We run robotics courses in schools and youth clubs, and we maintain the machines ourselves between courses. We need a four-wheel-drive robot chassis: a bare rolling base on which students mount their own battery, motor driver and sensors, then program it to drive lines, squares and mazes.

Mazes are tight, so the chassis must turn on the spot. It runs indoors, dry, on smooth floors, rubber mats and short carpet, where grip may reach a friction coefficient of 0.8. In a typical minute it drives straight for 30 s, turns for up to 10 s and stands for the rest. Students take it apart and rebuild it often, so the wheels must come back into line without a jig. Wheels, tyres and drives will wear out or be damaged, and our helpers must be able to change each of them on a classroom table. Bare chassis are stored one to a box.

| Item | Target or limit |
|---|---|
| Volume | 5,000 a year |
| Payload | 0.5 kg, centred; no tipping if it all sits at one end |
| Speed, laden, level floor | at least 0.6 m/s |
| Half turn on the spot, laden | 2 s at most |
| Supply | 6 V, from the student's pack |
| Mean draw over the minute above | 6 W at most |
| Wheel alignment after a rebuild | within 0.5° |
| Overall size, bare | within 250 × 170 × 80 mm |
| Mass, bare | 500 g at most |
| Area for equipment | at least 160 × 80 mm, with points for M3 screws |
| Ground clearance | at least 15 mm |
| Exchange of a failed drive | 10 minutes, hand tools, no soldering |

---

**Turning decides the drive**

Steered front wheels cannot turn on the spot, so I fix all four wheels in line and run the two sides against each other. The wheels then scrub sideways, and that scrub is the hardest load on the motors.

I allow 0.45 kg for the chassis. With the payload that makes 0.95 kg, or 2.3 N on each wheel. I start with a 148 mm wheelbase and a 128 mm track, so each wheel stands 74 mm ahead of or behind the centre and 64 mm to its side. The forward force that balances the scrub is 0.8 × 2.33 × 74/√(74² + 64²) = 1.4 N a wheel. On a 35 mm radius that is 0.05 N m.

One motor a side with a belt would need 0.1 N m. The common 48:1 plastic gearmotor stalls at 0.08 N m, so one of them a side stalls in a laden turn on a grippy floor. One at each wheel works at 62% of stall. I take four, bought whole with gearbox, motor and strap, so that a spare is one bought unit.

At 6 V the motor turns at about 9,600 rpm free, which gives 200 rpm at the wheel. A 120:1 version would turn more easily, but at 80 rpm it reaches only 0.29 m/s.

The 70 mm tyre follows from the same figures. A 50 mm tyre gives about 0.5 m/s and leaves 12 mm under the motor mounts, so it fails twice. A 90 mm tyre raises the turning torque to 79% of stall and does not fit the 80 mm box.

A shorter wheelbase would scrub less: 110 mm needs 14% less torque. But the payload may sit at the end of a 190 mm deck. At 148 mm the deck reaches 21 mm past the axle, and the chassis resists tipping by 0.45 × 74 / (0.5 × 21) = 3.2 times. At 110 mm that falls to 1.2, which leaves far less for a stop. I keep 148.

**Motors lengthwise, facing the middle**

Each gearmotor reaches 53.5 mm from its output axis to the end of its motor shaft. Pointing outward at this wheelbase, the motors would make the chassis 255 mm long. Pointing inward, they leave 41 mm between facing ends, and the tyres set the length at 218 mm.

**One deck, four identical clamps**

The deck is 190 × 95 × 4 mm phenolic laminate and weighs about 100 g. Aluminium sheet of 2 mm weighs the same, but it would short any board that a student lays on it. The blind seats described below would also leave only 0.6 mm of it.

Bending hardly loads the deck: 5 N in the middle of the 111 mm between inner screws gives 0.6 MPa. It is drilled and cut on a router, underside up, in one set-up, so seats and screw holes keep their relation. Eight holes take the clamps. Six spare ones, at the middle and 82 mm either side of it, take M3 screws for equipment.

The gearbox needs a vertical face to bolt to. On the wheel side the gearbox stands 0.8 mm past the deck's edge, and the 1.75 mm above it has no room for a flange and its nuts. I put an angle clamp on the inner face, with its flange turned inward under the deck. It is stamped from 1.5 mm DC01 steel and zinc plated, which suits 20,000 a year.

The gearbox's 4 mm peg sits in a 4.1 mm hole, and one M3 × 25 bolt through the lower mounting hole clocks and clamps it. Front and rear gearmotors face opposite ways, so the clamp has that hole on both sides of the peg, and one piece serves all four corners.

Alignment needs more than screws. M3 screws in 3.4 mm holes, 15 mm apart, let a clamp turn by 0.8/15, or 3°, before they stop it. So each clamp has two 3 mm nibs, 21 mm apart, which enter 3.1 mm seats in the deck. They limit the turn to 0.1/21, or 0.3°, even with loose screws. The nibs stand 0.8 mm high, half-sheared from the sheet. A 1 mm sheet would keep only 0.2 mm at each nib.

In a skid, wheel load and side force bend the clamp by about 2.3 × 35 + 1.2 × 47 = 137 N mm. At the slotted bend that is 15 MPa, far below yield. The same moment, over the 19 mm from the bend to the gearbox bolt, takes about 7 N from that bolt. I draw every M3 to 150 N only, since each clamps plastic, and use lock nuts so that low tension does not matter.

**Wheel and tyre**

The wheel is moulded in ABS. A socket with two flats takes the torque, and a 2.2 × 14 screw into the shaft's end keeps the wheel on. The socket is 0.12 mm loose at its mouth, and its draft closes it to a light push fit at the floor.

The overhung wheel puts about 2.3 × 15 + 1.2 × 35 = 77 N mm on the acetal shaft at the gearbox's collar. The shaft's 3 mm journal, its weakest section, takes 77 × 7/18 = 30 N mm, or 11 MPa.

The tyre is a separate natural-rubber ring, 18 mm wide, pressed in a mould. Its bore is 0.7 mm a side under the rim, and a groove sits on the rim's bead. It stretches on without glue, so a worn one can be changed alone.

**Wiring that can be unplugged**

Each motor has a red and a black lead running behind the gearbox to its own keyed two-way plug. A cable tie holds the plug to a lanced bridge on the clamp. Red goes to the upper tab in front and the lower tab behind, so plus on red drives every wheel forward. No lead crosses a moving joint.

A stalled motor draws 1 A, so the student's driver needs four channels, each with a resettable fuse of 0.4 A hold and 0.8 A trip, behind a 4 A main fuse.

**Assembly and exchange**

1. Set the clamp on the gearmotor's peg, then fit bolt and nut, two units of each hand. Tie the plug to the clamp, solder the leads and try the drive.
2. Offer each drive up from below until its nibs enter their seats. Fit two M3 × 10 screws and nuts.
3. Stretch the tyres on, push the wheels onto the shafts and drive the hub screws.

A failed corner comes off whole with two deck screws and one plug, and a spare prepared for that corner goes in. The hand of the unit and the order of its leads make all four corners differ.

**Check against the brief**

The model that follows does not yet have the thermal cut-outs against motor heat or the longer-lasting wheel fixing that I ask for below; both must be in it before I release it.

- **Payload and tipping:** met at rest, 3.2 times at the ends. A stop at the full grip of 0.8 lifts the far wheels: even a flat load there tips with 0.5 × (21 + 0.8 × 52) = 31, against 0.45 × (74 − 0.8 × 35) = 21 at most. So the student's program must ramp its stops. The ramp is to be worked out, and a hard stop with a tall load at one end is to be tested. The deck's sides lie inside the track, so it cannot tip sideways at rest.
- **Speed:** met by calculation, with the full 6 V at the motors. With rolling resistance at 5% of weight, the motors lose 5% of 0.73 m/s and leave 0.70 m/s.
- **Half turn:** to be tested. At 62% of stall torque the tyre's surface runs at 0.28 m/s. Slip leaves 1.9 rad/s, or 1.7 s.
- **Supply and draw:** 6 V met. A turn draws 0.68 A a motor and a straight run 0.2 A, so the minute averages (16.3 × 10 + 4.8 × 30)/60 = 5.1 W. To be confirmed on carpet.
- **Alignment:** not shown yet. Clamp and deck hold 0.1/21, or 0.27°. The output shaft has at most 0.05 mm of play over its 18 mm in the gearbox, which adds 0.05/18, or 0.16°, and makes 0.43° in all. The clamp's bend and the wheel's seat on the shaft come on top, and their tolerances have to be worked out before release. The sum holds as long as no nib has more than 0.1 mm of play in its seat, which is to be measured on the first clamps and decks. A nylon shaft swells in damp air and needs 0.15 mm of play, which would add 0.5° and miss the limit at nearly 0.8°. So the gearmotor is ordered with an acetal shaft, greased because the gear that turns on it is acetal too, and the spare may be a special order.
- **Size:** met, 218 × 146.4 × 70 mm.
- **Mass:** met, 450 g.
- **Equipment area:** met, 190 × 95 mm with six M3 holes. Eight screw heads stand 1.8 mm proud, so boards need spacers.
- **Ground clearance:** met, 22 mm under the clamps.
- **Exchange in 10 minutes:** to be timed. A board over the deck screws must come off first. Soldering is avoided only if spares with soldered leads are kept: one for each corner, or one for each side, which is then turned round on its clamp to suit front or rear and its plug tied anew.
- **Volume:** open. It takes 20,000 acetal-shaft gearmotors a year, and a supplier for them must be confirmed.

Three weak spots remain. Turning is short-time duty: 0.7 A is well above the 0.37 A that the motor can hold. The stated minute gives 0.31 A rms, but continuous spinning would overheat it. A student's faulty program can cause that, and 0.7 A need not trip the fuses, so protection from it is missed. Each motor needs a thermal cut-out on its can, in series with a lead. Still to be worked out are a type that fits the 8 mm of can left bare between gearbox and cap, its hold there and the run of its lead. Its switching temperature has to be found by test, low enough to spare a child's fingers and high enough to let the stated minute pass. The hub screw cuts its thread in plastic, which will wear if wheels come off often, as they do in these courses. A fixing that spares this thread must be found before release. And there are no encoders, so differences between motors will pull the chassis off a straight line until the student trims them out.

design.py (build123d, millimetres) builds the pieces and their assembly, and ends with product, the parts list, where each made piece names the folder of its shop programs. Its other words: bodies: what moves as one, the first standing still; joins: how the copies of a body hold; joints: a tree, each at 0 in the pose drawn; flexible: thin and springy; couples: gears, screws, belts and cables; rolls: how it runs on the floor; cables: drawn only; order: each copy with the way it comes from, and how far; show: about six seconds of the product at work; along: threaded on before the wire is fixed; carries: the load of its use; yearly: how many are made in a year; spec: the ratings, loads, sizes and flows of such a product; drives: what moves each axis; tools: tool points with their payload. Part 1 of 2:

FILE: design.py
"""Four-wheel-drive robot chassis: a composite deck on four bought 48:1 BO gearmotors."""
import math

from build123d import *


DRAFT, FIT_DRAFT = 1, 0.6  # on walls; on core pins and the wheel's socket
SLOPE = math.tan(math.radians(DRAFT))
UP = (Align.CENTER, Align.CENTER, Align.MIN)
DOWN = (Align.CENTER, Align.CENTER, Align.MAX)
FLIP = Rot(180, 0, 0)

# Chassis
WHEELBASE = 148
TRACK = 128
TYRE_D = 70
AXLE_Z = TYRE_D / 2
AXLE_DROP = 13  # axle below the deck's underside
WHEEL_ANGLE = {-1: 4, 1: 2}
CORNERS = {"front left": (1, 1), "front right": (1, -1), "rear right": (-1, -1), "rear left": (-1, 1)}

DECK_L, DECK_W, DECK_T = 190, 95, 4
DECK_R = 1
DECK_Z = AXLE_Z + AXLE_DROP
DECK_HOLE = 3.4
ROW_Y = 21.5
SCREW_PITCH = 15
SPARE_X = 82
NIB_SEAT, NIB_SEAT_H = 3.1, 1.4  # blind, in the underside, for the clamps' nibs

# Gearmotor: bought whole, with gears, motor and strap. Its holes, peg, lug and shaft have the TT standard's sizes.
# Gearbox: z is the output axis and points to the wheel, x points to the motor
CASE_W, CASE_T = 22.5, 18.8
CASE_FRONT, CASE_REAR = -11.3, 26.5
CASE_R, CASE_REAR_R, CASE_EDGE_R = 5, 1, 0.4
CASE_WALL = 1.3
CASE_FACE = CASE_T / 2
CASE_FLOOR = CASE_FACE - CASE_WALL
MOUNT_X, MOUNT_PITCH, MOUNT_HOLE = 20.5, 17.5, 3  # right through, for M3
LOCATOR_X, LOCATOR_D, LOCATOR_H = 11, 4, 2  # the locating peg on the clamp's side
CASE_SCREW_X, CASE_SCREW_Y = 23, 5.2
CASE_SCREW_HOLE, CASE_SCREW_PILOT = 2.1, 1.6
MOUNT_SPOTS = [(MOUNT_X, side * MOUNT_PITCH / 2) for side in (-1, 1)]
CASE_SCREW_SPOTS = [(CASE_SCREW_X, side * CASE_SCREW_Y) for side in (-1, 1)]
COUNTERBORE_D, COUNTERBORE_H = 3.8, 1.5
LUG_X, LUG_W, LUG_T = -14.3, 5.4, 3
PIP_D, PIP_H = 4, 1.8
COLLAR_D, COLLAR_H = 9, 0.6
SLEEVE_END, SLEEVE_D, SLEEVE_FLATS = 38, 22.3, 17.6
PAD_X, PAD_L, PAD_W, PAD_H = 31.7, 3.5, 4, 1
HOOK_X, HOOK_L, HOOK_RAMP, HOOK_W, HOOK_H = 30.2, 3.5, 2, 3.4, 0.9  # their faces are undercut by 45 degrees
PEG_D, PEG_H, PEG_PLAY, PEG_HOLE_H, CORING_D = 1.5, 2, 0.15, 8, 1.6
PEGS = [(x, side * y) for x, y in ((-8.5, 8.4), (24.2, 8.9)) for side in (-1, 1)]
ROOM_CHAMFER, ROOM_R, ROOT_R = 5.6, 1, 0.5
ROOM_REAR = [(18, 7.8), (21.6, 3.2)]  # wall between crown gear and screws
PIN_BOSS_D, JOURNAL_BOSS_D = 6, 5
LEAD_IN = 0.3

# Gear train 8:32, 12:36, 16:32, 16:32 = 48:1
MODULE, PRESSURE_ANGLE, THINNING = 0.5, 20, 0.05
PINION_Z, CROWN_Z, CROWN_PINION_Z, SECOND_Z, SMALL_Z, LARGE_Z = 8, 32, 12, 36, 16, 32
PINION_SHIFT, PINION_TIP_D, CROWN_SHIFT, SMALL_SHIFT = 0.4, 5.2, 0.3, 0.2
CENTRES = MODULE * (SMALL_Z + LARGE_Z) / 2
STAGES = [-LARGE_Z / SMALL_Z, -LARGE_Z / SMALL_Z, -SECOND_Z / CROWN_PINION_Z, CROWN_Z / PINION_Z]  # from the output back to the motor
PIN_D, PIN_L, PIN_CHAMFER = 2, 18, 0.2  # ISO 2338
STEM_D, JOURNAL_D = 4, 3  # the output shaft under the second gear, and in the inner case
RUN_PLAY, END_PLAY = 0.05, 0.05  # on the diameter of each bore on the gear pin; at each thrust face
SHAFT_PLAY = 0.05  # on the diameter of each bore on the output shaft, at most: it lets the wheel lean by 0.16 degrees
PIN_TOP = PIN_L - CASE_FLOOR
GEAR_HUB_D = 4.2
# Levels along z from the case's parting
CROWN_BACK, CROWN_ROOT, CROWN_PINION_TOP = -4.1, -2.75, 1.7
CROWN_TIPS, CROWN_R = [(7.9, -1.8), (9, -1.7)], 9.1  # radius and level of a tooth's two ends; the disc
SECOND_BACK, SECOND_FACE, SECOND_PINION_TOP = -1.2, 1.2, 5
THIRD_BACK, THIRD_FACE = 3, 4.9
OUTPUT_BACK, OUTPUT_FACE = 5.3, 7.7
STACK_TOP = CASE_FLOOR - END_PLAY
# Output shaft: TT standard, 5.4 with two flats 3.7 apart
SHAFT_D, SHAFT_FLATS, SHAFT_OUT, SHAFT_FLAT_L = 5.4, 3.7, 9, 8
SHAFT_END = CASE_FACE + SHAFT_OUT
SHAFT_PILOT, SHAFT_PILOT_H, THRUST_D = 1.8, 7, 7.4
PINION_L, PINION_AT, PINION_HUB_D, PINION_HUB_L, PINION_BORE = 3.2, 4.4, 4.4, 2.5, 1.92  # pressed on the plain rotor shaft

# Motor: size 130; z is its shaft, the can's front lies on z = 0
MOTOR_X = 26
MOTOR_D, MOTOR_FLATS, MOTOR_L, MOTOR_PLAY = 20.1, 15.1, 25, 0.1
CAN_L, CAN_T, CAN_R = 20, 0.5, 0.9
NOSE_D, NOSE_H = 6.1, 1.6
KEY_W, KEY_L = 3, 1.5
LANCE_W, LANCE_L, LANCE_R, LANCE_SLIT, LANCE_DEPTH = 7.6, 6, 2, 0.5, 0.2
CAP_R, CAP_BOSS_D, CAP_BOSS_H = 2, 10, 2
CAP_WALL = 1.5
ROTOR_SHAFT_D, ROTOR_FRONT, ROTOR_REAR = 2, 9, -27.5
ROTOR_BORE = 1.98  # core and commutator are pressed on the shaft
BUSH_D, BUSH_L, BUSH_BORE, SHAFT_HOLE = 4.6, 1.8, 2.04, 2.4
MAGNET_TOP, MAGNET_L, MAGNET_BORE, MAGNET_GAP = -2, 12, 13.6, 6
SPRING_WIRE, SPRING_PRESS = 0.6, 0.1  # each leg is drawn so far into its magnet
CORE_TOP, CORE_L, CORE_D, CORE_HUB_D, POLE_W, SHOE_T, SHOE_GAP = -3.5, 8, 13, 4.2, 2, 1.1, 2
COIL_AT, COIL_L, COIL_T = 2.2, 2.4, 1.4
COMMUTATOR_TOP, COMMUTATOR_L, COMMUTATOR_D, RISER_D, RISER_L = -13.4, 9.5, 3.6, 5.6, 3.5
WASHER_D, WASHER_T = 3.8, 0.5
FRONT_WASHER_AT = -CAN_T - END_PLAY - WASHER_T
BRUSH_AT, BRUSH_W, BRUSH_T, TAB_X, TAB_TIP, TAB_EYE = -21.5, 2, 0.2, 5, 11, 1
BRUSH_PRESS = 0.2  # each leaf is drawn so far into the commutator

STRAP_T, STRAP_R, STRAP_W = 0.8, 2.5, 6
STRAP_GRIP = 0.3  # it is moulded so much too short, and its bow presses the motor home
STRAP_RING_D, STRAP_HOLE, STRAP_WEB = 15, 10.4, 2.2
STRAP_WINDOW_L, STRAP_WINDOW_W = 4.6, 3.8
STRAP_TAPER, STRAP_TIP_R = 2.5, 1.5
STRAP_END = MOTOR_X + MOTOR_L - STRAP_GRIP
STRAP_TIP = HOOK_X - HOOK_H - STRAP_WEB
STRAP_EYE_END = HOOK_X + STRAP_WINDOW_L + STRAP_WEB
STRAP_EYE_W = STRAP_WINDOW_W + 2 * STRAP_WEB

# Motor clamp: the same piece serves left and right
# The gearbox sits on its peg, and an M3 bolt through its lower hole clocks and clamps it; the upper hole stays open.
# The wheel's load presses the gearbox's top onto the clamp, even in a skid, and takes 7 N of the bolt's 150.
CLAMP_L, CLAMP_LEG, CLAMP_FLANGE, CLAMP_T, CLAMP_BEND_R, CLAMP_R = 30, 26, 24, 1.5, 1.2, 2  # the bend lies along the strip's grain
CLAMP_FACE = 8  # from the row of deck screws to the gearbox
CLAMP_X = WHEELBASE / 2 - LOCATOR_X
CLAMP_BOLT_X = MOUNT_X - LOCATOR_X
CLAMP_BOLT_HOLE, CLAMP_PEG_HOLE = 3.2, 4.1
NIB_D, NIB_H, NIB_X, NIB_Y = 3, 0.8, 10.5, -5.5  # half-sheared; in the deck's seats they hold the clamp's turn to about 0.3 degrees
BRIDGE_L, BRIDGE_W, BRIDGE_H, BRIDGE_Y = 20, 3, 3.5, -11.5  # lanced, for the plug's tie
SCREW_SPOTS = [(sx * CLAMP_X + side * SCREW_PITCH / 2, sy * ROW_Y) for sx, sy in CORNERS.values() for side in (-1, 1)]
NIB_SPOTS = [(sx * CLAMP_X + side * NIB_X, sy * (ROW_Y + NIB_Y)) for sx, sy in CORNERS.values() for side in (-1, 1)]
DECK_HOLES = SCREW_SPOTS + [(x, y) for x in (-SPARE_X, 0, SPARE_X) for y in (-ROW_Y, ROW_Y)]
CASE_Y = ROW_Y + CLAMP_FACE + CASE_FACE

# Wheel: z points away from the chassis, z = 0 is the tread's middle
RIM_D, RIM_W, RIM_WALL, RIM_EDGE_R = 62, 18.4, 2.5, 0.5
RIM_BORE = RIM_D / 2 - RIM_WALL - RIM_W / 2 * SLOPE  # radius at the spokes
BEAD_W, BEAD_TOP, BEAD_H = 3.2, 2, 0.6
SPOKES, SPOKE_FRONT, SPOKE_BACK = 6, 1.5, -2
WINDOW_ROOT, WINDOW_ROOT_W, WINDOW_ANGLE, WINDOW_DRAFT = 6, 1.5, 31, 3
LEDGE_W, LEDGE_T, SPOKE_BLEND = 0.6, 1.2, 1
BOSS_D, BOSS_TOP, RECESS_D, RECESS_FLOOR = 11, 2.3, 5.8, 1.3
HUB_D, HUB_HOLE = 9, 2.4
SOCKET_L, SOCKET_PLAY = 7.5, 0.12  # at the mouth; the draft closes it to a light push fit at the floor
SOCKET_FLOOR = CASE_Y + SHAFT_END - TRACK / 2
HUB_END = SOCKET_FLOOR - SOCKET_L
MARK_D, MARK_AT, MARK_H = 3, 23, 0.15  # ejector marks behind the spokes
TYRE_W, RIBS, RIB_H, RIB_LAND = 18, 92, 1.2, 0.5
SHOULDER_W, SHOULDER_H = 1.5, 0.9  # the bevel at the ribs' ends
TYRE_GRIP = 0.7  # a side: the bore is moulded 2% under the rim

# Fasteners: thread, length, head diameter, head height
DECK_SCREW = (3, 10, 5.6, 1.8)
HUB_SCREW = (2.2, 14, 5, 1.5)
CASE_SCREW = (2, 14, 3.5, 1.4)
MOUNT_SCREW = (3, 25, 5.6, 1.8)
# Every M3 clamps plastic: it is drawn to 150 N only (0.1 N m over its nut's drag, 10 MPa under the head), and has a lock nut
NUT_AF, NUT_HEX_H, NUT_H, NUT_COLLAR_D, NUT_COLLAR_R = 5.5, 2.4, 4, 5.2, 0.4  # ISO 10511 M3
HUB_SLOT_ANGLE = -65

PLUG_L, PLUG_W, PLUG_H, PLUG_WALL, PLUG_MOUTH = 14, 7.5, 5.8, 0.8, 7
PLUG_PITCH, PLUG_PIN, PLUG_ENTRY = 2.5, 0.6, 1.5
PLUG_REAR, PLUG_WAIST = -4.5, 0.5  # the rear face, from the tie; how deep the tie lies in
PLUG_Y, PLUG_Z = ROW_Y + BRIDGE_Y, DECK_Z - CLAMP_T - BRIDGE_H - PLUG_H / 2
TIE_W, TIE_T, TIE_HEAD = 2.5, 1, (4.7, 5, 3.6)
LEAD_D, LEAD_SWEEP, LEAD_STRAIGHT = 1.2, 11, 6


def make_deck():
    with BuildPart() as deck:
        with BuildSketch():
            RectangleRounded(DECK_L, DECK_W, DECK_R)
            with Locations(*DECK_HOLES):
                Circle(DECK_HOLE / 2, mode=Mode.SUBTRACT)
        extrude(amount=DECK_T)
        with Locations(*NIB_SPOTS):
            Cylinder(NIB_SEAT / 2, NIB_SEAT_H, align=UP, mode=Mode.SUBTRACT)
    return deck.part


def make_motor_clamp():
    """The flange's top lies on z = 0, with the origin between the deck screws."""
    inner = CLAMP_FACE - CLAMP_T
    bend = CLAMP_BEND_R + CLAMP_T
    mitre = CLAMP_T / 2 * math.tan(math.radians(45 / 2))
    upper, lower = BRIDGE_L / 2 - mitre, BRIDGE_L / 2 + mitre
    ramp = [(upper - BRIDGE_H, -BRIDGE_H), (upper, 0), (lower, 0), (lower, -CLAMP_T), (lower - BRIDGE_H, -CLAMP_T - BRIDGE_H)]
    with BuildPart() as clamp:
        with BuildSketch(Plane.YZ) as angle:
            Polygon((CLAMP_FACE, 0), (CLAMP_FACE - CLAMP_FLANGE, 0), (CLAMP_FACE - CLAMP_FLANGE, -CLAMP_T),
                    (inner, -CLAMP_T), (inner, -CLAMP_LEG), (CLAMP_FACE, -CLAMP_LEG), align=None)
            fillet(angle.vertices().sort_by_distance((CLAMP_FACE, 0))[0], bend)
            fillet(angle.vertices().sort_by_distance((inner, -CLAMP_T))[0], CLAMP_BEND_R)
        extrude(amount=CLAMP_L / 2, both=True)
        fillet(clamp.edges().filter_by(Axis.Y).group_by(Axis.Z)[0] + clamp.edges().filter_by(Axis.Z).group_by(Axis.Y)[0], CLAMP_R)
        with Locations((-SCREW_PITCH / 2, 0, 0), (SCREW_PITCH / 2, 0, 0)):
            Hole(DECK_HOLE / 2, CLAMP_T)
        # The TT gearmotor's peg and bolt holes; the upper ones run out through the bend, which would pull round ones oval
        with BuildSketch(Plane.XZ.offset(-CLAMP_FACE)):
            with Locations((0, -AXLE_DROP)):
                Circle(CLAMP_PEG_HOLE / 2)
                with GridLocations(2 * CLAMP_BOLT_X, MOUNT_PITCH, 2, 2):
                    Circle(CLAMP_BOLT_HOLE / 2)
            with GridLocations(2 * CLAMP_BOLT_X, 0, 2, 1):
                Rectangle(CLAMP_BOLT_HOLE, AXLE_DROP - MOUNT_PITCH / 2, align=(Align.CENTER, Align.MAX))
        extrude(amount=bend, mode=Mode.SUBTRACT)
        with Locations((-CLAMP_BOLT_X, CLAMP_FACE - bend, 0), (CLAMP_BOLT_X, CLAMP_FACE - bend, 0)):
            Hole(CLAMP_BOLT_HOLE / 2, bend)
        # The bridge, under the opening that it leaves
        with Locations((0, BRIDGE_Y)):
            Box(2 * lower, BRIDGE_W, CLAMP_T, align=DOWN, mode=Mode.SUBTRACT)
        with BuildSketch(Plane.XZ.offset(-BRIDGE_Y)):
            Polygon(*ramp[::-1], *[(-x, z) for x, z in ramp], align=None)
        extrude(amount=BRIDGE_W / 2, both=True)
        # Nibs, each over the pit that its punch leaves
        with Locations((-NIB_X, NIB_Y), (NIB_X, NIB_Y)):
            Cylinder(NIB_D / 2, NIB_H, align=UP)
            with Locations((0, 0, -CLAMP_T)):
                Cylinder(NIB_D / 2, NIB_H, align=UP, mode=Mode.SUBTRACT)
    return clamp.part


def flatted(diameter, flats, plane):
    """A circle with two flats across y: the section of motor, sleeve and shaft."""
    with BuildSketch(plane) as section:
        Circle(diameter / 2)
        Rectangle(2 * diameter, flats, mode=Mode.INTERSECT)
    return section.sketch


def level_edges(builder, z):
    """The edges of a piece that lie wholly at that height."""
    return builder.edges().filter_by(lambda edge: all(abs((edge @ t).Z - z) < 1e-4 for t in (0, 0.5, 1)))


def case_half():
    """What both halves of the gearbox share; the parting lies on z = 0."""
    front, side = CASE_FRONT + CASE_WALL, CASE_W / 2 - CASE_WALL
    room = [(front, side - ROOM_CHAMFER), (front + ROOM_CHAMFER, side), (ROOM_REAR[0][0], side), *ROOM_REAR, (MOTOR_X - CASE_WALL, ROOM_REAR[1][1])]
    root, top = SLEEVE_D / 2, SLEEVE_D / 2 + HOOK_H
    hook = [(HOOK_X + HOOK_L, root), (HOOK_X + HOOK_L - HOOK_RAMP, top), (HOOK_X - HOOK_H, top), (HOOK_X, root)]
    with BuildPart() as half:
        with BuildSketch() as body:
            with Locations((CASE_FRONT, 0)):
                Rectangle(CASE_REAR - CASE_FRONT, CASE_W, align=(Align.MIN, Align.CENTER))
            fillet(body.vertices().group_by(Axis.X)[0], CASE_R)
            fillet(body.vertices().group_by(Axis.X)[-1], CASE_REAR_R)
        extrude(amount=CASE_FACE, taper=DRAFT)
        fillet(half.edges().group_by(Axis.Z)[-1], CASE_EDGE_R)
        # Sleeve for the motor
        extrude(flatted(SLEEVE_D, SLEEVE_FLATS, Plane.YZ.offset(MOTOR_X - CASE_WALL)), amount=SLEEVE_END - MOTOR_X + CASE_WALL)
        split(bisect_by=Plane.XY)
        split(bisect_by=Plane((SLEEVE_END, 0, 0), z_dir=(-1, 0, -SLOPE)))
        with Locations((PAD_X, 0, SLEEVE_FLATS / 2)):
            Box(PAD_L, PAD_W, PAD_H, align=UP)
        # Half of each hook for the strap: its ramp faces the motor, and its undercut draws the strap's leg in
        with BuildSketch():
            Polygon(*[(x, -y) for x, y in hook[::-1]], *hook, align=None)
        extrude(amount=HOOK_W / 2)
        # Front lug
        with BuildSketch():
            with Locations((LUG_X - LUG_W / 2, 0)):
                RectangleRounded(front - LUG_X + LUG_W / 2, LUG_W, CASE_REAR_R, align=(Align.MIN, Align.CENTER))
            with Locations((LUG_X, 0)):
                Circle(MOUNT_HOLE / 2, mode=Mode.SUBTRACT)
        extrude(amount=LUG_T / 2)
        # Room for the gears
        with BuildSketch() as gears:
            Polygon(*[(x, -y) for x, y in room], *room[::-1], align=None)
            fillet(gears.vertices().filter_by_position(Axis.X, front, MOTOR_X - 2 * CASE_WALL), ROOM_R)
        extrude(amount=CASE_FLOOR, taper=DRAFT, mode=Mode.SUBTRACT)
        fillet(level_edges(half, CASE_FLOOR), ROOT_R)
        add(motor_pocket(), mode=Mode.SUBTRACT)
        with Locations(*MOUNT_SPOTS):
            Cylinder(MOUNT_HOLE / 2, CASE_FACE, align=UP, mode=Mode.SUBTRACT)
    return half.part


def motor_pocket():
    """Room for the 130 motor's can, and the seat that centres its nose."""
    with BuildPart() as pocket:
        extrude(flatted(MOTOR_D + MOTOR_PLAY, MOTOR_FLATS + MOTOR_PLAY, Plane.YZ.offset(MOTOR_X - CASE_WALL)), amount=MOTOR_L)
        split(bisect_by=Plane((MOTOR_X, 0, MOTOR_FLATS / 2 - CAN_R), z_dir=(1, 0, -SLOPE)))
        with Locations(Plane.YZ.offset(MOTOR_X)):
            Cylinder((NOSE_D + MOTOR_PLAY) / 2, 2 * NOSE_H)
    return pocket.part


def drafted(diameter, z_from, z_to, draft):
    """A boss or core pin on the z axis, of that diameter at z_from; a positive draft narrows it from there."""
    end = diameter / 2 - abs(z_to - z_from) * math.tan(math.radians(draft))
    with BuildPart() as pin:
        with BuildSketch(Plane.XZ):
            Polygon((0, z_from), (diameter / 2, z_from), (end, z_to), (0, z_to), align=None)
        revolve(axis=Axis.Z)
    return pin.part


def mouth(diameter, z, way):
    """The lead-in of a hole that starts at z and runs the given way along it."""
    with BuildPart() as cone:
        with BuildSketch(Plane.XZ):
            Polygon((0, z), (diameter / 2 + LEAD_IN, z), (diameter / 2, z + way * LEAD_IN), (0, z + way * LEAD_IN), align=None)
        revolve(axis=Axis.Z)
    return cone.part


def make_inner_case():
    """The half on the clamp's side. It is fitted turned over, so its z runs against the gearbox's."""
    crown_seat, shaft_seat = -CROWN_BACK, -SECOND_BACK + END_PLAY
    with BuildPart() as case:
        add(case_half())
        with Locations((CENTRES, 0)):
            add(drafted(PIN_BOSS_D, crown_seat, CASE_FLOOR, -DRAFT))
        add(drafted(JOURNAL_BOSS_D, shaft_seat, CASE_FLOOR, -DRAFT))
        fillet(level_edges(case, CASE_FLOOR).filter_by(lambda edge: edge.is_closed), ROOT_R)
        with Locations((CENTRES, 0, CASE_FLOOR)):
            Cylinder(PIN_D / 2, CASE_FLOOR, align=DOWN, mode=Mode.SUBTRACT)
        Cylinder((JOURNAL_D + SHAFT_PLAY) / 2, CASE_FLOOR + LEAD_IN, align=UP, mode=Mode.SUBTRACT)
        with Locations((CENTRES, 0)):
            add(mouth(PIN_D, crown_seat, 1), mode=Mode.SUBTRACT)
        with Locations((LOCATOR_X, 0, CASE_FACE)):
            Cylinder(LOCATOR_D / 2, LOCATOR_H, align=UP)
        chamfer(case.edges().group_by(Axis.Z)[-1], LEAD_IN)
        with Locations(*CASE_SCREW_SPOTS):
            add(drafted(CASE_SCREW_PILOT, 0, CASE_FLOOR - CASE_WALL, FIT_DRAFT), mode=Mode.SUBTRACT)
            add(mouth(CASE_SCREW_PILOT, 0, 1), mode=Mode.SUBTRACT)
        with Locations(*PEGS):
            Cylinder(PEG_D / 2, PEG_H, align=DOWN)
        # The corners are cored out under their pegs
        with Locations(*PEGS):
            add(drafted(CORING_D, CASE_FACE, CASE_WALL, FIT_DRAFT), mode=Mode.SUBTRACT)
        chamfer(case.edges().group_by(Axis.Z)[0], LEAD_IN)
    return case.part


def make_outer_case():
    """The half on the wheel's side."""
    bore = SHAFT_D + SHAFT_PLAY
    with BuildPart() as case:
        add(case_half())
        with Locations((0, 0, CASE_FACE)):
            Cylinder(COLLAR_D / 2, COLLAR_H, align=UP)
        Cylinder(bore / 2, CASE_FACE + COLLAR_H, align=UP, mode=Mode.SUBTRACT)
        add(mouth(bore, CASE_FLOOR, 1), mode=Mode.SUBTRACT)
        # The pip holds the end of the gear pin
        with Locations((CENTRES, 0, CASE_FACE)):
            Cylinder(PIP_D / 2, PIP_H, align=UP)
        fillet(case.edges().group_by(Axis.Z)[-1], CASE_EDGE_R)
        with Locations((CENTRES, 0)):
            Cylinder(PIN_D / 2, PIN_TOP + LEAD_IN, align=UP, mode=Mode.SUBTRACT)
            add(mouth(PIN_D, CASE_FLOOR, 1), mode=Mode.SUBTRACT)
        with Locations(*CASE_SCREW_SPOTS):
            add(drafted(CASE_SCREW_HOLE, CASE_FACE, 0, -FIT_DRAFT), mode=Mode.SUBTRACT)
            with Locations((0, 0, CASE_FACE)):
                Cylinder(COUNTERBORE_D / 2, COUNTERBORE_H, align=DOWN, mode=Mode.SUBTRACT)
        with Locations(*PEGS):
            add(drafted(PEG_D + PEG_PLAY, 0, PEG_HOLE_H, FIT_DRAFT), mode=Mode.SUBTRACT)
    return case.part


def polar(radius, angle):
    return radius * math.cos(angle), radius * math.sin(angle)


def half_tooth(teeth, shift, radius):
    """Half the angle that an involute tooth fills at that radius."""
    pitch, alpha = MODULE * teeth / 2, math.radians(PRESSURE_ANGLE)
    there = math.acos(min(pitch * math.cos(alpha) / radius, 1))
    thick = MODULE * (math.pi / 2 + 2 * shift * math.tan(alpha)) - THINNING
    return thick / (2 * pitch) + math.tan(alpha) - alpha - math.tan(there) + there


def spur(teeth, shift, level, gap_on_x=False, tip_d=None):
    """The outline of an involute gear with round roots, with a tooth or a gap on +x."""
    pitch, step = MODULE * teeth / 2, 2 * math.pi / teeth
    tip = tip_d / 2 if tip_d else pitch + MODULE * (1 + shift)
    root = pitch - MODULE * (1.25 - shift)
    foot = root + MODULE / 4
    start = max(foot, pitch * math.cos(math.radians(PRESSURE_ANGLE)))
    flank = [(r, half_tooth(teeth, shift, r)) for r in (start, (2 * start + tip) / 3, tip)]
    under = flank[0][1]
    with BuildSketch(Plane.XY.offset(level)) as gear:
        with BuildLine():
            for k in range(teeth):
                at = step * (k + gap_on_x / 2)
                for side in (-1, 1):
                    ThreePointArc(*[polar(r, at + side * half) for r, half in flank])
                    if start > foot:
                        Line(polar(foot, at + side * under), polar(start, at + side * under))
                Line(polar(tip, at - flank[2][1]), polar(tip, at + flank[2][1]))
                ThreePointArc(polar(foot, at + under), polar(root, at + step / 2), polar(foot, at + step - under))
        make_face()
    return gear.sketch


def crown_section(radius, top):
    """A crown tooth's section at that radius: the rack that mates with the motor pinion there."""
    rolling = radius * PINION_Z / CROWN_Z
    lean = math.tan(math.acos(MODULE * PINION_Z / 2 * math.cos(math.radians(PRESSURE_ANGLE)) / rolling))
    half = rolling * (math.pi / PINION_Z - half_tooth(PINION_Z, PINION_SHIFT, rolling)) - THINNING / 2
    foot, tip = (half + (-rolling - z) * lean for z in (CROWN_ROOT, top))
    with BuildSketch(Plane.YZ.offset(radius)) as section:
        Polygon((-foot, CROWN_ROOT), (foot, CROWN_ROOT), (tip, top), (-tip, top), align=None)
    return section.sketch


def make_motor_pinion():
    with BuildPart() as pinion:
        extrude(spur(PINION_Z, PINION_SHIFT, 0, tip_d=PINION_TIP_D), amount=PINION_L)
        Cylinder(PINION_HUB_D / 2, PINION_HUB_L, align=DOWN)
        Cylinder(PINION_BORE / 2, 2 * PINION_L, mode=Mode.SUBTRACT)
        add(mouth(PINION_BORE, -PINION_HUB_L, 1), mode=Mode.SUBTRACT)
    return pinion.part


def make_crown_gear():
    with BuildPart() as tooth:
        loft([crown_section(radius, top) for radius, top in CROWN_TIPS], ruled=True)
    with BuildPart() as crown:
        with Locations((0, 0, CROWN_BACK)):
            Cylinder(CROWN_R, CROWN_ROOT - CROWN_BACK, align=UP)
        with PolarLocations(0, CROWN_Z, start_angle=180 / CROWN_Z):
            add(tooth.part)
        extrude(spur(CROWN_PINION_Z, CROWN_SHIFT, CROWN_ROOT, gap_on_x=True), amount=CROWN_PINION_TOP - CROWN_ROOT)
        with Locations((0, 0, CROWN_PINION_TOP)):
            Cylinder(GEAR_HUB_D / 2, THIRD_BACK - END_PLAY - CROWN_PINION_TOP, align=UP)
        Cylinder((PIN_D + RUN_PLAY) / 2, CASE_T, mode=Mode.SUBTRACT)
        add(mouth(PIN_D + RUN_PLAY, CROWN_BACK, 1), mode=Mode.SUBTRACT)
    return crown.part


def make_second_gear():
    with BuildPart() as gear:
        extrude(spur(SECOND_Z, -CROWN_SHIFT, SECOND_BACK), amount=SECOND_FACE - SECOND_BACK)
        extrude(spur(SMALL_Z, SMALL_SHIFT, SECOND_FACE), amount=SECOND_PINION_TOP - SECOND_FACE)
        with Locations((0, 0, SECOND_PINION_TOP)):
            Cylinder(PIN_BOSS_D / 2, OUTPUT_BACK - END_PLAY - SECOND_PINION_TOP, align=UP)
        Cylinder((STEM_D + SHAFT_PLAY) / 2, CASE_T, mode=Mode.SUBTRACT)
        add(mouth(STEM_D + SHAFT_PLAY, OUTPUT_BACK - END_PLAY, -1), mode=Mode.SUBTRACT)
    return gear.part


def make_third_gear():
    with BuildPart() as gear:
        extrude(spur(LARGE_Z, -SMALL_SHIFT, THIRD_BACK, gap_on_x=True), amount=THIRD_FACE - THIRD_BACK)
        extrude(spur(SMALL_Z, SMALL_SHIFT, THIRD_FACE, gap_on_x=True), amount=OUTPUT_FACE - THIRD_FACE)
        with Locations((0, 0, OUTPUT_FACE)):
            Cylinder(GEAR_HUB_D / 2, STACK_TOP - OUTPUT_FACE, align=UP)
        Cylinder((PIN_D + RUN_PLAY) / 2, CASE_T, mode=Mode.SUBTRACT)
        add(mouth(PIN_D + RUN_PLAY, THIRD_BACK, 1), mode=Mode.SUBTRACT)
    return gear.part


def make_output_shaft():
    """One piece, borne in both halves of the case; the second gear turns on its stem."""
    shoulder = SHAFT_END - SHAFT_FLAT_L
    with BuildPart() as shaft:
        extrude(spur(LARGE_Z, -SMALL_SHIFT, OUTPUT_BACK), amount=OUTPUT_FACE - OUTPUT_BACK)
        with Locations((0, 0, OUTPUT_FACE)):
            Cylinder(THRUST_D / 2, STACK_TOP - OUTPUT_FACE, align=UP)
            Cylinder(SHAFT_D / 2, shoulder - OUTPUT_FACE, align=UP)
        extrude(flatted(SHAFT_D, SHAFT_FLATS, Plane.XY.offset(shoulder)), amount=SHAFT_FLAT_L)
        with Locations((0, 0, OUTPUT_BACK)):
            Cylinder(STEM_D / 2, OUTPUT_BACK - SECOND_BACK, align=DOWN)
            Cylinder(JOURNAL_D / 2, OUTPUT_BACK + CASE_FLOOR, align=DOWN)
        chamfer(shaft.edges().group_by(Axis.Z)[-1] + shaft.edges().group_by(Axis.Z)[0], LEAD_IN)
        with Locations((0, 0, SHAFT_END)):
            Cylinder(SHAFT_PILOT / 2, SHAFT_PILOT_H, align=DOWN, mode=Mode.SUBTRACT)
    return shaft.part


def make_gear_pin():
    with BuildPart() as pin:
        Cylinder(PIN_D / 2, PIN_L, align=UP)
        chamfer(pin.edges().filter_by(GeomType.CIRCLE), PIN_CHAMFER)
    return pin.part


def strap_inside(x):
    """The legs' inner faces lean by the draft, and touch the sleeve at its end."""
    return SLEEVE_D / 2 + (SLEEVE_END - x) * SLOPE


def make_motor_strap():
    """Fitted a quarter turn about x, so that its legs pass over and under the motor."""
    inside = [(x, strap_inside(x)) for x in (STRAP_TIP, STRAP_END)]
    outside = [(x, strap_inside(x) + STRAP_T) for x in (STRAP_END + STRAP_T, STRAP_TIP)]
    with BuildPart() as strap:
        with BuildSketch(Plane.XZ) as bow:
            Polygon(*inside, *[(x, -z) for x, z in inside[::-1] + outside[::-1]], *outside, align=None)
            fillet(bow.vertices().group_by(Axis.X)[1], STRAP_R)
            fillet(bow.vertices().group_by(Axis.X)[-1], STRAP_R + STRAP_T)
        extrude(amount=STRAP_EYE_W / 2, both=True)
        # Legs that widen to an eye round each hook
        edge = [(STRAP_TIP, STRAP_EYE_W / 2), (STRAP_EYE_END, STRAP_EYE_W / 2), (STRAP_EYE_END + STRAP_TAPER, STRAP_W / 2), (STRAP_END + STRAP_T, STRAP_W / 2)]
        with BuildSketch() as leg:
            Polygon(*[(x, -y) for x, y in edge], *edge[::-1], align=None)
            fillet(leg.vertices().group_by(Axis.X)[0], STRAP_TIP_R)
        extrude(amount=CASE_T, both=True, mode=Mode.INTERSECT)
        # Windows, bevelled to lie in the hooks' undercut
        clear = 2 * STRAP_T
        window = [(HOOK_X + STRAP_WINDOW_L, SLEEVE_D / 2 + clear), (HOOK_X - clear, SLEEVE_D / 2 + clear), (HOOK_X, SLEEVE_D / 2)]
        with BuildSketch(Plane.XZ):
            Polygon(*[(x, -z) for x, z in window[::-1]], *window, align=None)
        extrude(amount=STRAP_WINDOW_W / 2, both=True, mode=Mode.SUBTRACT)
        # Ring behind the motor's cap
        with BuildSketch(Plane.YZ.offset(STRAP_END)):
            Circle(STRAP_RING_D / 2)
        extrude(amount=STRAP_T)
        with Locations(Plane.YZ.offset(STRAP_END)):
            Cylinder(STRAP_HOLE / 2, 4 * STRAP_T, mode=Mode.SUBTRACT)
    return strap.part


def make_motor_can():
    with BuildPart() as can:
        extrude(flatted(MOTOR_D, MOTOR_FLATS, Plane.XY), amount=-CAN_L)
        fillet(can.edges().group_by(Axis.Z)[-1], CAN_R)
        Cylinder(NOSE_D / 2, NOSE_H, align=UP)
        chamfer(can.edges().group_by(Axis.Z)[-1], LEAD_IN)
        extrude(flatted(MOTOR_D - 2 * CAN_T, MOTOR_FLATS - 2 * CAN_T, Plane.XY.offset(-CAN_T)), amount=-CAN_L, mode=Mode.SUBTRACT)
        with Locations((0, 0, -CAN_T)):
            Cylinder(BUSH_D / 2, BUSH_L, align=UP, mode=Mode.SUBTRACT)
        Cylinder(SHAFT_HOLE / 2, NOSE_H, align=UP, mode=Mode.SUBTRACT)
        # Notch that sets the cap's angle
        with Locations((0, MOTOR_FLATS / 2, -CAN_L)):
            Box(KEY_W, 4 * CAN_T, KEY_L, align=UP, mode=Mode.SUBTRACT)
        # Magnet stops: a rounded tongue sunk in each flat, slit through along its sides and corners
        flats = [Plane((0, side * MOTOR_FLATS / 2, MAGNET_TOP - MAGNET_L + LANCE_L / 2), x_dir=(1, 0, 0), z_dir=(0, -side, 0)) for side in (-1, 1)]
        with BuildSketch(*flats):
            RectangleRounded(LANCE_W, LANCE_L, LANCE_R)
        extrude(amount=LANCE_DEPTH, mode=Mode.SUBTRACT)
        with BuildSketch(*flats):
            RectangleRounded(LANCE_W, LANCE_L, LANCE_R)
            RectangleRounded(LANCE_W - 2 * LANCE_SLIT, LANCE_L - 2 * LANCE_SLIT, LANCE_R - LANCE_SLIT, mode=Mode.SUBTRACT)
            Rectangle(LANCE_W - 2 * (LANCE_R - LANCE_SLIT), LANCE_L, mode=Mode.SUBTRACT)
        extrude(amount=CAN_T, mode=Mode.SUBTRACT)
    return can.part


def make_motor_cap():
    with BuildPart() as cap:
        extrude(flatted(MOTOR_D, MOTOR_FLATS, Plane.XY.offset(-CAN_L)), amount=CAN_L - MOTOR_L)
        fillet(cap.edges().group_by(Axis.Z)[0].filter_by(GeomType.CIRCLE), CAP_R)
        extrude(flatted(MOTOR_D - 2 * CAN_T, MOTOR_FLATS - 2 * CAN_T, Plane.XY.offset(-CAN_L)), amount=KEY_L)
        with Locations((0, MOTOR_FLATS / 2 - CAN_T / 2, -CAN_L)):
            Box(KEY_W, CAN_T, KEY_L, align=UP)
        with Locations((0, 0, -MOTOR_L)):
            Cylinder(CAP_BOSS_D / 2, CAP_BOSS_H, align=DOWN)
        fillet(cap.edges().group_by(Axis.Z)[0], CAN_T)
        extrude(flatted(MOTOR_D - 2 * CAP_WALL, MOTOR_FLATS - 2 * CAP_WALL, Plane.XY.offset(CAP_WALL - MOTOR_L)), amount=MOTOR_L, mode=Mode.SUBTRACT)
        with Locations((0, 0, CAP_WALL - MOTOR_L)):
            Cylinder(BUSH_D / 2, BUSH_L, align=DOWN, mode=Mode.SUBTRACT)
            Cylinder(SHAFT_HOLE / 2, MOTOR_L, mode=Mode.SUBTRACT)
        with Locations((-TAB_X, -MOTOR_FLATS / 2, BRUSH_AT), (TAB_X, -MOTOR_FLATS / 2, BRUSH_AT)):
            Box(BRUSH_T, 4 * CAP_WALL, BRUSH_W, mode=Mode.SUBTRACT)
    return cap.part


def make_motor_brush():
    """A leaf that presses on the commutator and ends in a solder tab."""
    x = (COMMUTATOR_D + BRUSH_T) / 2 - BRUSH_PRESS
    path = [(x, COMMUTATOR_D / 2), (x, -COMMUTATOR_D / 2), (TAB_X, -TAB_X), (TAB_X, -TAB_TIP)]
    with BuildPart() as brush:
        with BuildSketch():
            Polygon(*[(u - BRUSH_T / 2, v) for u, v in path], *[(u + BRUSH_T / 2, v) for u, v in path[::-1]], align=None)
        extrude(amount=BRUSH_W / 2, both=True)
        chamfer(brush.edges().filter_by(Axis.X).group_by(Axis.Y)[0], LEAD_IN)
        with Locations(Plane((TAB_X, TAB_EYE - TAB_TIP, 0), z_dir=(1, 0, 0))):
            Cylinder(TAB_EYE / 2, BRUSH_W, mode=Mode.SUBTRACT)
    return brush.part


def make_motor_magnet():
    with BuildPart() as magnet:
        extrude(flatted(MOTOR_D - 2 * CAN_T, MOTOR_FLATS - 2 * CAN_T, Plane.XY.offset(MAGNET_TOP)), amount=-MAGNET_L)
        Cylinder(MAGNET_BORE / 2, MOTOR_L, align=DOWN, mode=Mode.SUBTRACT)
        split(bisect_by=Plane.YZ.offset(MAGNET_GAP / 2))
    return magnet.part


def make_magnet_spring():
    """A wire hairpin between the magnets' edges."""
    bow = (MAGNET_GAP - SPRING_WIRE) / 2 + SPRING_PRESS
    y = MOTOR_FLATS / 2 - CAN_T - SPRING_WIRE / 2
    bottom = MAGNET_TOP - MAGNET_L
    with BuildPart() as spring:
        with BuildLine() as wire:
            Line((-bow, y, MAGNET_TOP), (-bow, y, bottom))
            ThreePointArc((-bow, y, bottom), (0, y, bottom - bow), (bow, y, bottom))
            Line((bow, y, bottom), (bow, y, MAGNET_TOP))
        with BuildSketch(Plane((-bow, y, MAGNET_TOP))):
            Circle(SPRING_WIRE / 2)
        sweep(path=wire.line)
    return spring.part


def ring(outer, bore, length):
    with BuildPart() as part:
        Cylinder(outer / 2, length, align=UP)
        Cylinder(bore / 2, length, align=UP, mode=Mode.SUBTRACT)
    return part.part


def make_motor_bush():
    return ring(BUSH_D, BUSH_BORE, BUSH_L)


def make_thrust_washer():
    return ring(WASHER_D, ROTOR_SHAFT_D, WASHER_T)


def make_rotor_spacer():
    # It backs the front thrust washer against the core
    return ring(WASHER_D, ROTOR_SHAFT_D, FRONT_WASHER_AT - CORE_TOP)


def make_rotor_shaft():
    with BuildPart() as shaft:
        with Locations((0, 0, ROTOR_REAR)):
            Cylinder(ROTOR_SHAFT_D / 2, ROTOR_FRONT - ROTOR_REAR, align=UP)
        chamfer(shaft.edges().filter_by(GeomType.CIRCLE), LEAD_IN)
    return shaft.part


def make_rotor_core():
    with BuildPart() as core:
        with BuildSketch(Plane.XY.offset(CORE_TOP)):
            Circle(CORE_D / 2)
            Circle(CORE_D / 2 - SHOE_T, mode=Mode.SUBTRACT)
            with PolarLocations(CORE_D / 2, 3, start_angle=60):
                Rectangle(4 * SHOE_T, SHOE_GAP, mode=Mode.SUBTRACT)
            with PolarLocations(0, 3):
                Rectangle((CORE_D - SHOE_T) / 2, POLE_W, align=(Align.MIN, Align.CENTER))
            Circle(CORE_HUB_D / 2)
            Circle(ROTOR_BORE / 2, mode=Mode.SUBTRACT)
        extrude(amount=-CORE_L)
    return core.part


def make_rotor_coil():
    with BuildPart() as coil:
        with BuildSketch(Plane.YZ.offset(COIL_AT)):
            with Locations((0, CORE_TOP - CORE_L / 2)):
                RectangleRounded(POLE_W + 2 * COIL_T, CORE_L + 2 * COIL_T, COIL_T)
                Rectangle(POLE_W, CORE_L, mode=Mode.SUBTRACT)
        extrude(amount=COIL_L)
    return coil.part


def make_commutator():
    with BuildPart() as commutator:
        with Locations((0, 0, COMMUTATOR_TOP)):
            Cylinder(RISER_D / 2, RISER_L, align=DOWN)
            Cylinder(COMMUTATOR_D / 2, COMMUTATOR_L, align=DOWN)
            Cylinder(ROTOR_BORE / 2, COMMUTATOR_L, align=DOWN, mode=Mode.SUBTRACT)
        with Locations((0, 0, COMMUTATOR_TOP - RISER_L)):
            with PolarLocations(COMMUTATOR_D / 2, 3):
                Box(CAN_T, BRUSH_T, COMMUTATOR_L, align=DOWN, mode=Mode.SUBTRACT)  # gaps between the segments
        with Locations((0, 0, COMMUTATOR_TOP)):
            with PolarLocations(RISER_D / 2, 3, start_angle=60):
                Box(RISER_D / 2, TAB_EYE, CAN_T, align=DOWN)  # tangs for the coil ends
    return commutator.part


def wheel_windows(z_from, z_to):
    """The six tapered openings between the spokes, out to the ledge in the rim."""
    bore, ledge = RIM_BORE, SPOKE_BACK + LEDGE_T
    spread = WINDOW_ROOT_W / 2 + (bore - WINDOW_ROOT) * math.tan(math.radians(WINDOW_ANGLE / 2))
    with BuildPart() as windows:
        with BuildSketch(Plane.XY.offset(z_from)):
            with PolarLocations(0, SPOKES, start_angle=90):
                Polygon((WINDOW_ROOT, -WINDOW_ROOT_W / 2), (bore, -spread), (bore, spread), (WINDOW_ROOT, WINDOW_ROOT_W / 2), align=None)
        extrude(amount=z_to - z_from, taper=-WINDOW_DRAFT)
        with BuildSketch(Plane.XZ):
            Polygon((0, z_from), (bore - LEDGE_W, z_from), (bore - LEDGE_W, ledge), (bore + (ledge - SPOKE_FRONT) * SLOPE, ledge),
                    (bore + (z_to - SPOKE_FRONT) * SLOPE, z_to), (0, z_to), align=None)
        revolve(axis=Axis.Z, mode=Mode.INTERSECT)
    return windows.part


def tyre_seat(width):
    """The rim's outside over that width, as (radius, z): drafted both ways from the bead."""
    half = [(RIM_D / 2 + (RIM_W / 2 - z) * SLOPE + high, z) for z, high in ((BEAD_TOP / 2, BEAD_H), (BEAD_W / 2, 0), (width / 2, 0))]
    return [(r, -z) for r, z in half[::-1]] + half


def make_wheel():
    lip, bore = RIM_W / 2, RIM_BORE
    with BuildPart() as wheel:
        # Hub, web and rim with the bead that keeps the tyre on
        with BuildSketch(Plane.XZ) as section:
            Polygon((HUB_HOLE / 2 + (RECESS_FLOOR - HUB_END) * SLOPE, HUB_END), (HUB_D / 2 - (SPOKE_BACK - HUB_END) * SLOPE, HUB_END), (HUB_D / 2, SPOKE_BACK),
                    (bore, SPOKE_BACK), (bore + (lip + SPOKE_BACK) * SLOPE, -lip), *tyre_seat(RIM_W),
                    (bore + (lip - SPOKE_FRONT) * SLOPE, lip), (bore, SPOKE_FRONT),
                    (BOSS_D / 2 + LEAD_IN, SPOKE_FRONT), (BOSS_D / 2, BOSS_TOP), (RECESS_D / 2, BOSS_TOP), (RECESS_D / 2, RECESS_FLOOR),
                    (HUB_HOLE / 2, RECESS_FLOOR), align=None)
            fillet(section.vertices().filter_by(lambda v: abs(abs(v.Y) - lip) < 0.01), RIM_EDGE_R)
            fillet(section.vertices().sort_by_distance((bore, SPOKE_FRONT))[0], SPOKE_BLEND)
            fillet(section.vertices().sort_by_distance((bore, SPOKE_BACK))[0], ROOT_R)
            fillet(section.vertices().sort_by_distance((HUB_D / 2, SPOKE_BACK))[0], SPOKE_BLEND)
        revolve(axis=Axis.Z)
        add(wheel_windows(SPOKE_BACK, SPOKE_FRONT + 2 * SPOKE_BLEND), mode=Mode.SUBTRACT)
        # Socket for the TT shaft
        extrude(flatted(SHAFT_D + SOCKET_PLAY, SHAFT_FLATS + SOCKET_PLAY, Plane.XY.offset(HUB_END)), amount=SOCKET_L, taper=FIT_DRAFT, mode=Mode.SUBTRACT)
        chamfer(wheel.faces().sort_by(Axis.Z)[0].inner_wires()[0].edges(), LEAD_IN)
        with Locations((0, 0, SPOKE_BACK)):
            with PolarLocations(MARK_AT, SPOKES):
                Cylinder(MARK_D / 2, MARK_H, align=UP, mode=Mode.SUBTRACT)
    return wheel.part


def make_tyre():
    # The tread is drawn as it runs and the bore as it is moulded, so that it grips the rim
    tip, root, step = TYRE_D / 2, TYRE_D / 2 - RIB_H, 2 * math.pi / RIBS
    land = RIB_LAND / TYRE_D
    rib = [(tip, -land), (tip, land), (root, step / 2 - land), (root, step / 2 + land)]
    with BuildPart() as tyre:
        with BuildSketch():
            Polygon(*[polar(r, k * step + angle) for k in range(RIBS) for r, angle in rib], align=None)
        extrude(amount=TYRE_W / 2, both=True)
        # The bore, and the bevel on each shoulder
        with BuildSketch(Plane.XZ):
            Polygon((0, -TYRE_W / 2), *[(r - TYRE_GRIP, z) for r, z in tyre_seat(TYRE_W)], (0, TYRE_W / 2), align=None)
            Polygon((tip - SHOULDER_H, TYRE_W / 2), (tip + SHOULDER_H, TYRE_W / 2 - 2 * SHOULDER_W), (tip + SHOULDER_H, TYRE_W / 2), align=None)
            mirror(about=Plane.XZ)
        revolve(axis=Axis.Z, mode=Mode.SUBTRACT)
    return tyre.part


def pan_screw(d, length, head_d, head_h, cross=False, pointed=False):
    with BuildPart() as screw:
        Cylinder(head_d / 2, head_h, align=UP)
        fillet(screw.edges().group_by(Axis.Z)[-1], head_h / 2)
        point = 0.8 * d if pointed else 0.12 * d
        Cylinder(d / 2, length - point, align=DOWN)
        with Locations((0, 0, -length)):
            Cone(0.1 * d if pointed else d / 2 - point, d / 2, point, align=UP)
        with Locations((0, 0, head_h)):
            for angle in (0, 90) if cross else (0,):
                Box(d if cross else head_d, d / 4, head_h / 2, rotation=(0, 0, angle), align=DOWN, mode=Mode.SUBTRACT)
    return screw.part


def make_deck_screw():
    return pan_screw(*DECK_SCREW)


def make_hub_screw():
    return pan_screw(*HUB_SCREW, pointed=True)


def make_case_screw():
    return pan_screw(*CASE_SCREW, cross=True, pointed=True)


def make_mounting_screw():
    return pan_screw(*MOUNT_SCREW)


def make_lock_nut():
    with BuildPart() as nut:
        Cylinder(NUT_AF / math.sqrt(3), NUT_HEX_H, align=UP)
        chamfer(nut.edges().filter_by(GeomType.CIRCLE), LEAD_IN)
        Cylinder(NUT_COLLAR_D / 2, NUT_H, align=UP)
        fillet(nut.edges().group_by(Axis.Z)[-1], NUT_COLLAR_R)
        with BuildSketch():
            RegularPolygon(NUT_AF / 2, 6, major_radius=False)
            Circle(DECK_SCREW[0] / 2, mode=Mode.SUBTRACT)
        extrude(amount=NUT_H, mode=Mode.INTERSECT)
    return nut.part


def make_motor_connector():
    """A shrouded two-way plug with a waist for its tie at x = 0: the leads enter from -x, the keyed mouth faces +x."""
    along = (Align.MIN, Align.CENTER, Align.CENTER)
    with BuildPart() as plug:
        with Locations((PLUG_REAR, 0, 0)):
            Box(PLUG_L, PLUG_W, PLUG_H, align=along)
            with GridLocations(0, PLUG_PITCH, 1, 2):
                Box(PLUG_ENTRY, PLUG_ENTRY, PLUG_ENTRY, align=along, mode=Mode.SUBTRACT)
        with Locations((PLUG_REAR + PLUG_L - PLUG_MOUTH, 0, 0)):
            Box(PLUG_MOUTH, PLUG_W - 2 * PLUG_WALL, PLUG_H - 2 * PLUG_WALL, align=along, mode=Mode.SUBTRACT)
            with GridLocations(0, PLUG_PITCH, 1, 2):
                Box(PLUG_MOUTH - PLUG_WALL, PLUG_PIN, PLUG_PIN, align=along)
        with Locations((PLUG_REAR + PLUG_L - PLUG_MOUTH / 2, 0, -PLUG_H / 2)):
            with GridLocations(0, PLUG_PITCH, 1, 2):
                Box(PLUG_MOUTH / 2, PLUG_ENTRY, 3 * PLUG_WALL, align=along, mode=Mode.SUBTRACT)
        with GridLocations(0, PLUG_W, 1, 2):
            Box(TIE_W, 2 * PLUG_WAIST, PLUG_H, mode=Mode.SUBTRACT)
    return plug.part


def make_cable_tie():
    """Drawn shut round the plug's waist and the clamp's bridge, with its tail cut off; the origin is the plug's."""
    side = [(PLUG_W / 2 - PLUG_WAIST, -PLUG_H / 2), (PLUG_W / 2 - PLUG_WAIST, PLUG_H / 2), (BRIDGE_W / 2, PLUG_H / 2 + CLAMP_T)]
    with BuildPart() as tie:
        with BuildSketch(Plane.YZ):
            bundle = Polygon(*side, *[(-y, z) for y, z in side[::-1]], align=None)
            offset(amount=TIE_T)
            add(bundle, mode=Mode.SUBTRACT)
        extrude(amount=TIE_W / 2, both=True)
        with Locations((0, 0, -PLUG_H / 2)):
            Box(*TIE_HEAD, align=DOWN)
        fillet(tie.edges().group_by(Axis.Z)[0], TIE_T / 2)
    return tie.part

class Drive:
    """Where the pieces of one corner lie."""

    def __init__(self, name, number):
        self.name, self.number = name, number
        self.sx, self.sy = sx, sy = CORNERS[name]
        self.case = Plane((sx * WHEELBASE / 2, sy * CASE_Y, AXLE_Z), x_dir=(-sx, 0, 0), z_dir=(0, sy, 0)).location
        self.motor = self.case * Plane((MOTOR_X, 0, 0), x_dir=(0, -1, 0), z_dir=(-1, 0, 0)).location
        self.clamp = Pos(sx * CLAMP_X, sy * ROW_Y, DECK_Z) * Rot(0, 0, 90 - 90 * sy)
        self.plug = Pos(sx * CLAMP_X, sy * PLUG_Y, PLUG_Z) * Rot(0, 0, 90 - 90 * sx)
        self.bolt = self.case * Pos(MOUNT_X, -sx * sy * MOUNT_PITCH / 2)
        output, third, second, crown, rotor = (sy * WHEEL_ANGLE[sy] * math.prod(STAGES[:k]) for k in range(5))
        self.output = self.case * Rot(0, 0, output)
        self.third = self.case * Pos(CENTRES, 0) * Rot(0, 0, third)
        self.second = self.case * Rot(0, 0, second)
        self.crown = self.case * Pos(CENTRES, 0) * Rot(0, 0, crown)
        self.rotor = self.motor * Rot(0, 0, -rotor)
        self.wheel = self.output * Pos(0, 0, TRACK / 2 - CASE_Y)

    def one(self, piece):
        return f"{piece}-{self.number}"

    def all(self, piece, count=2):
        return [f"{piece}-{(self.number - 1) * count + k + 1}" for k in range(count)]


DRIVES = [Drive(name, k + 1) for k, name in enumerate(CORNERS)]

if __name__ == "__main__":
    deck, clamp, strap = make_deck(), make_motor_clamp(), make_motor_strap()
    inner_case, outer_case, pin = make_inner_case(), make_outer_case(), make_gear_pin()
    pinion, crown, second, third, output = make_motor_pinion(), make_crown_gear(), make_second_gear(), make_third_gear(), make_output_shaft()
    can, cap, brush, magnet, spring, bush = make_motor_can(), make_motor_cap(), make_motor_brush(), make_motor_magnet(), make_magnet_spring(), make_motor_bush()
    shaft, stack, coil, commutator, washer = make_rotor_shaft(), make_rotor_core(), make_rotor_coil(), make_commutator(), make_thrust_washer()
    spacer, wheel, tyre, connector, tie = make_rotor_spacer(), make_wheel(), make_tyre(), make_motor_connector(), make_cable_tie()
    deck_screw, nut, hub_screw, case_screw, mounting_screw = make_deck_screw(), make_lock_nut(), make_hub_screw(), make_case_screw(), make_mounting_screw()
    assembly = Compound(children=[
        Pos(0, 0, DECK_Z) * deck,  # Deck-1
        *[d.clamp * clamp for d in DRIVES],  # Motor clamp
        *[Pos(x, y, DECK_Z + DECK_T) * deck_screw for x, y in SCREW_SPOTS],  # Deck screw
        *[Pos(x, y, DECK_Z - CLAMP_T) * FLIP * nut for x, y in SCREW_SPOTS],  # Deck nut
        *[d.case * FLIP * inner_case for d in DRIVES],  # Inner case
        *[d.case * outer_case for d in DRIVES],  # Outer case
        *[d.case * Pos(x, y, CASE_FACE - COUNTERBORE_H) * case_screw for d in DRIVES for x, y in CASE_SCREW_SPOTS],  # Case screw
        *[d.bolt * Pos(0, 0, -CASE_FACE - CLAMP_T) * FLIP * mounting_screw for d in DRIVES],  # Mounting screw
        *[d.bolt * Pos(0, 0, CASE_FACE) * nut for d in DRIVES],  # Mounting nut
        *[d.case * Pos(CENTRES, 0, -CASE_FLOOR) * pin for d in DRIVES],  # Gear pin
        *[d.rotor * Pos(0, 0, PINION_AT) * pinion for d in DRIVES],  # Motor pinion
        *[d.crown * crown for d in DRIVES],  # Crown gear
        *[d.second * second for d in DRIVES],  # Second gear
        *[d.third * third for d in DRIVES],  # Third gear
        *[d.output * output for d in DRIVES],  # Output shaft
        *[d.case * Rot(90, 0, 0) * strap for d in DRIVES],  # Motor strap
        *[d.motor * can for d in DRIVES],  # Motor can
        *[d.motor * cap for d in DRIVES],  # Motor cap
        *[d.motor * Pos(0, 0, BRUSH_AT) * Rot(0, angle, 0) * brush for d in DRIVES for angle in (0, 180)],  # Motor brush
        *[d.motor * Rot(0, 0, angle) * magnet for d in DRIVES for angle in (0, 180)],  # Motor magnet
        *[d.motor * spring for d in DRIVES],  # Magnet spring
        *[d.motor * Pos(0, 0, z) * bush for d in DRIVES for z in (-CAN_T, CAP_WALL - MOTOR_L - BUSH_L)],  # Motor bush
        *[d.rotor * shaft for d in DRIVES],  # Rotor shaft
        *[d.rotor * stack for d in DRIVES],  # Rotor core
        *[d.rotor * Rot(0, 0, angle) * coil for d in DRIVES for angle in (0, 120, 240)],  # Rotor coil
        *[d.rotor * commutator for d in DRIVES],  # Commutator
        *[d.rotor * Pos(0, 0, z) * washer for d in DRIVES for z in (FRONT_WASHER_AT, CAP_WALL - MOTOR_L + END_PLAY)],  # Thrust washer
        *[d.rotor * Pos(0, 0, CORE_TOP) * spacer for d in DRIVES],  # Rotor spacer
        *[d.wheel * wheel for d in DRIVES],  # Wheel
        *[d.wheel * tyre for d in DRIVES],  # Tyre
        *[d.wheel * Pos(0, 0, RECESS_FLOOR) * Rot(0, 0, HUB_SLOT_ANGLE) * hub_screw for d in DRIVES],  # Hub screw
        *[d.plug * connector for d in DRIVES],  # Motor connector
        *[d.plug * tie for d in DRIVES],  # Cable tie
    ])

GEARMOTOR = "BO (TT) gear motor 1:48, 3-6 V, 200 rpm, 1 A stalled, shaft on one side, white case, acetal output shaft with 0.05 mm play at most"
# The parts that it comes with: copies in one unit, material, finish, grams each
GEARBOX = {"Inner case": (1, "ABS", "white plastic", 3.7),
           "Outer case": (1, "ABS", "white plastic", 3.4),
           "Case screw": (2, "steel", "zinc steel", 0.4),
           "Gear pin": (1, "steel", "steel", 0.44),
           "Crown gear": (1, "acetal (POM)", "white plastic", 0.7),
           "Second gear": (1, "acetal (POM)", "white plastic", 1),
           "Third gear": (1, "acetal (POM)", "white plastic", 0.7),
           "Output shaft": (1, "acetal (POM)", "white plastic", 1.1),
           "Motor strap": (1, "PP", "clear", 0.3)}
STATOR = {"Motor can": (1, "steel", "zinc steel", 5.1),
          "Motor cap": (1, "PA6", "black plastic", 1),
          "Motor brush": (2, "phosphor bronze", "brass", 0.05),
          "Motor magnet": (2, "ferrite", "dark grey plastic", 2.3),
          "Magnet spring": (1, "spring steel", "steel", 0.07),
          "Motor bush": (2, "sintered bronze", "bronze", 0.16)}
ROTOR = {"Rotor shaft": (1, "steel", "steel", 0.87),
         "Rotor core": (1, "electrical steel M400-50A", "steel", 4),
         "Rotor coil": (3, "copper", "copper", 0.55),
         "Commutator": (1, "copper", "copper", 0.3),
         "Thrust washer": (2, "PA6", "brown plastic", 0.01),
         "Rotor spacer": (1, "PA6", "brown plastic", 0.02),
         "Motor pinion": (1, "PA6", "white plastic", 0.07)}
UNIT = GEARBOX | STATOR | ROTOR
RATIO = abs(math.prod(STAGES))
MOTOR_RPM = 9600
PAYLOAD_KG = 0.5
ACROSS, TOP, BELOW = [0, 1, 0], [0, 0, 1], [0, 0, -1]


def copies(d, pieces):
    return [name for piece, (count, *_) in pieces.items() for name in d.all(piece, count)]


def unit_part(piece):
    _, material, finish, grams = UNIT[piece]
    return {"bought": GEARMOTOR, "material": material, "finish": finish, "grams": grams}


def thread(screw, pitch):
    return [{"male": True, "d": screw[0], "pitch": pitch, "from": [0, 0, 0], "to": [0, 0, -screw[1]]}]


def bodies(d):
    return {f"{d.name} wheel": [d.one("Wheel"), d.one("Tyre"), d.one("Hub screw"), d.one("Output shaft")],
            f"{d.name} third gear": [d.one("Third gear")],
            f"{d.name} second gear": [d.one("Second gear")],
            f"{d.name} crown gear": [d.one("Crown gear")],
            f"{d.name} rotor": copies(d, ROTOR)}


def joins(d):
    return [*[[d.one(piece), d.one("Rotor shaft"), "press"] for piece in ("Motor pinion", "Rotor core", "Commutator")],
            [d.one("Motor strap"), d.one("Inner case"), "snap"],
            [d.one("Motor strap"), d.one("Outer case"), "snap"],
            [d.one("Cable tie"), d.one("Motor clamp"), "tie"],
            [d.one("Cable tie"), d.one("Motor connector"), "tie"],
            [d.one("Tyre"), d.one("Wheel"), "press"]]  # the tyre is stretched over the rim's bead


def joints(d):
    axes = [(d.output, ACROSS), (d.third, ACROSS), (d.second, ACROSS), (d.crown, ACROSS), (d.rotor, [-d.sx * d.sy, 0, 0])]
    return [{"name": body, "type": "hinge", "on": "frame", "moves": body, "at": list(place.position), "axis": axis}
            for body, (place, axis) in zip(bodies(d), axes)]


def couples(d):
    shafts = list(bodies(d))
    gears = [d.one(piece) for piece in ("Output shaft", "Third gear", "Second gear", "Crown gear", "Motor pinion")]
    return [{"follows": shafts[k + 1], "drive": shafts[k], "ratio": ratio, "between": [gears[k + 1], gears[k]]} for k, ratio in enumerate(STAGES)]


def leads(d):
    """From the two solder tabs, behind the gearbox, to the plug on the drive's own clamp.
    Red takes the upper tab in front, the lower one behind, and the same way of every plug: plus on red drives each wheel forward."""
    wires = []
    for pole, colour in ((1, "red"), (-1, "black")):
        level = pole * d.sx
        x, y = WHEELBASE / 2 - MOTOR_X + BRUSH_AT + BRUSH_W / 2, CASE_Y - TAB_TIP + TAB_EYE / 2
        rear, way = CLAMP_X + PLUG_REAR, level * d.sy * PLUG_PITCH / 2
        points = [([x, y, AXLE_Z + level * TAB_X], [1, -0.4, 0]),
                  ([x + LEAD_SWEEP, y - LEAD_SWEEP + way, (AXLE_Z + level * TAB_X + PLUG_Z) / 2], [1, -1, 0.2]),
                  ([rear - LEAD_STRAIGHT, PLUG_Y + way, PLUG_Z], [1, 0, 0]),
                  ([rear + PLUG_ENTRY, PLUG_Y + way, PLUG_Z], [1, 0, 0])]
        wires.append({"d": LEAD_D, "finish": f"{colour} plastic",
                      "through": [["frame", [d.sx * p[0], d.sy * p[1], p[2]], [d.sx * v[0], d.sy * v[1], v[2]]] for p, v in points]})
    return wires
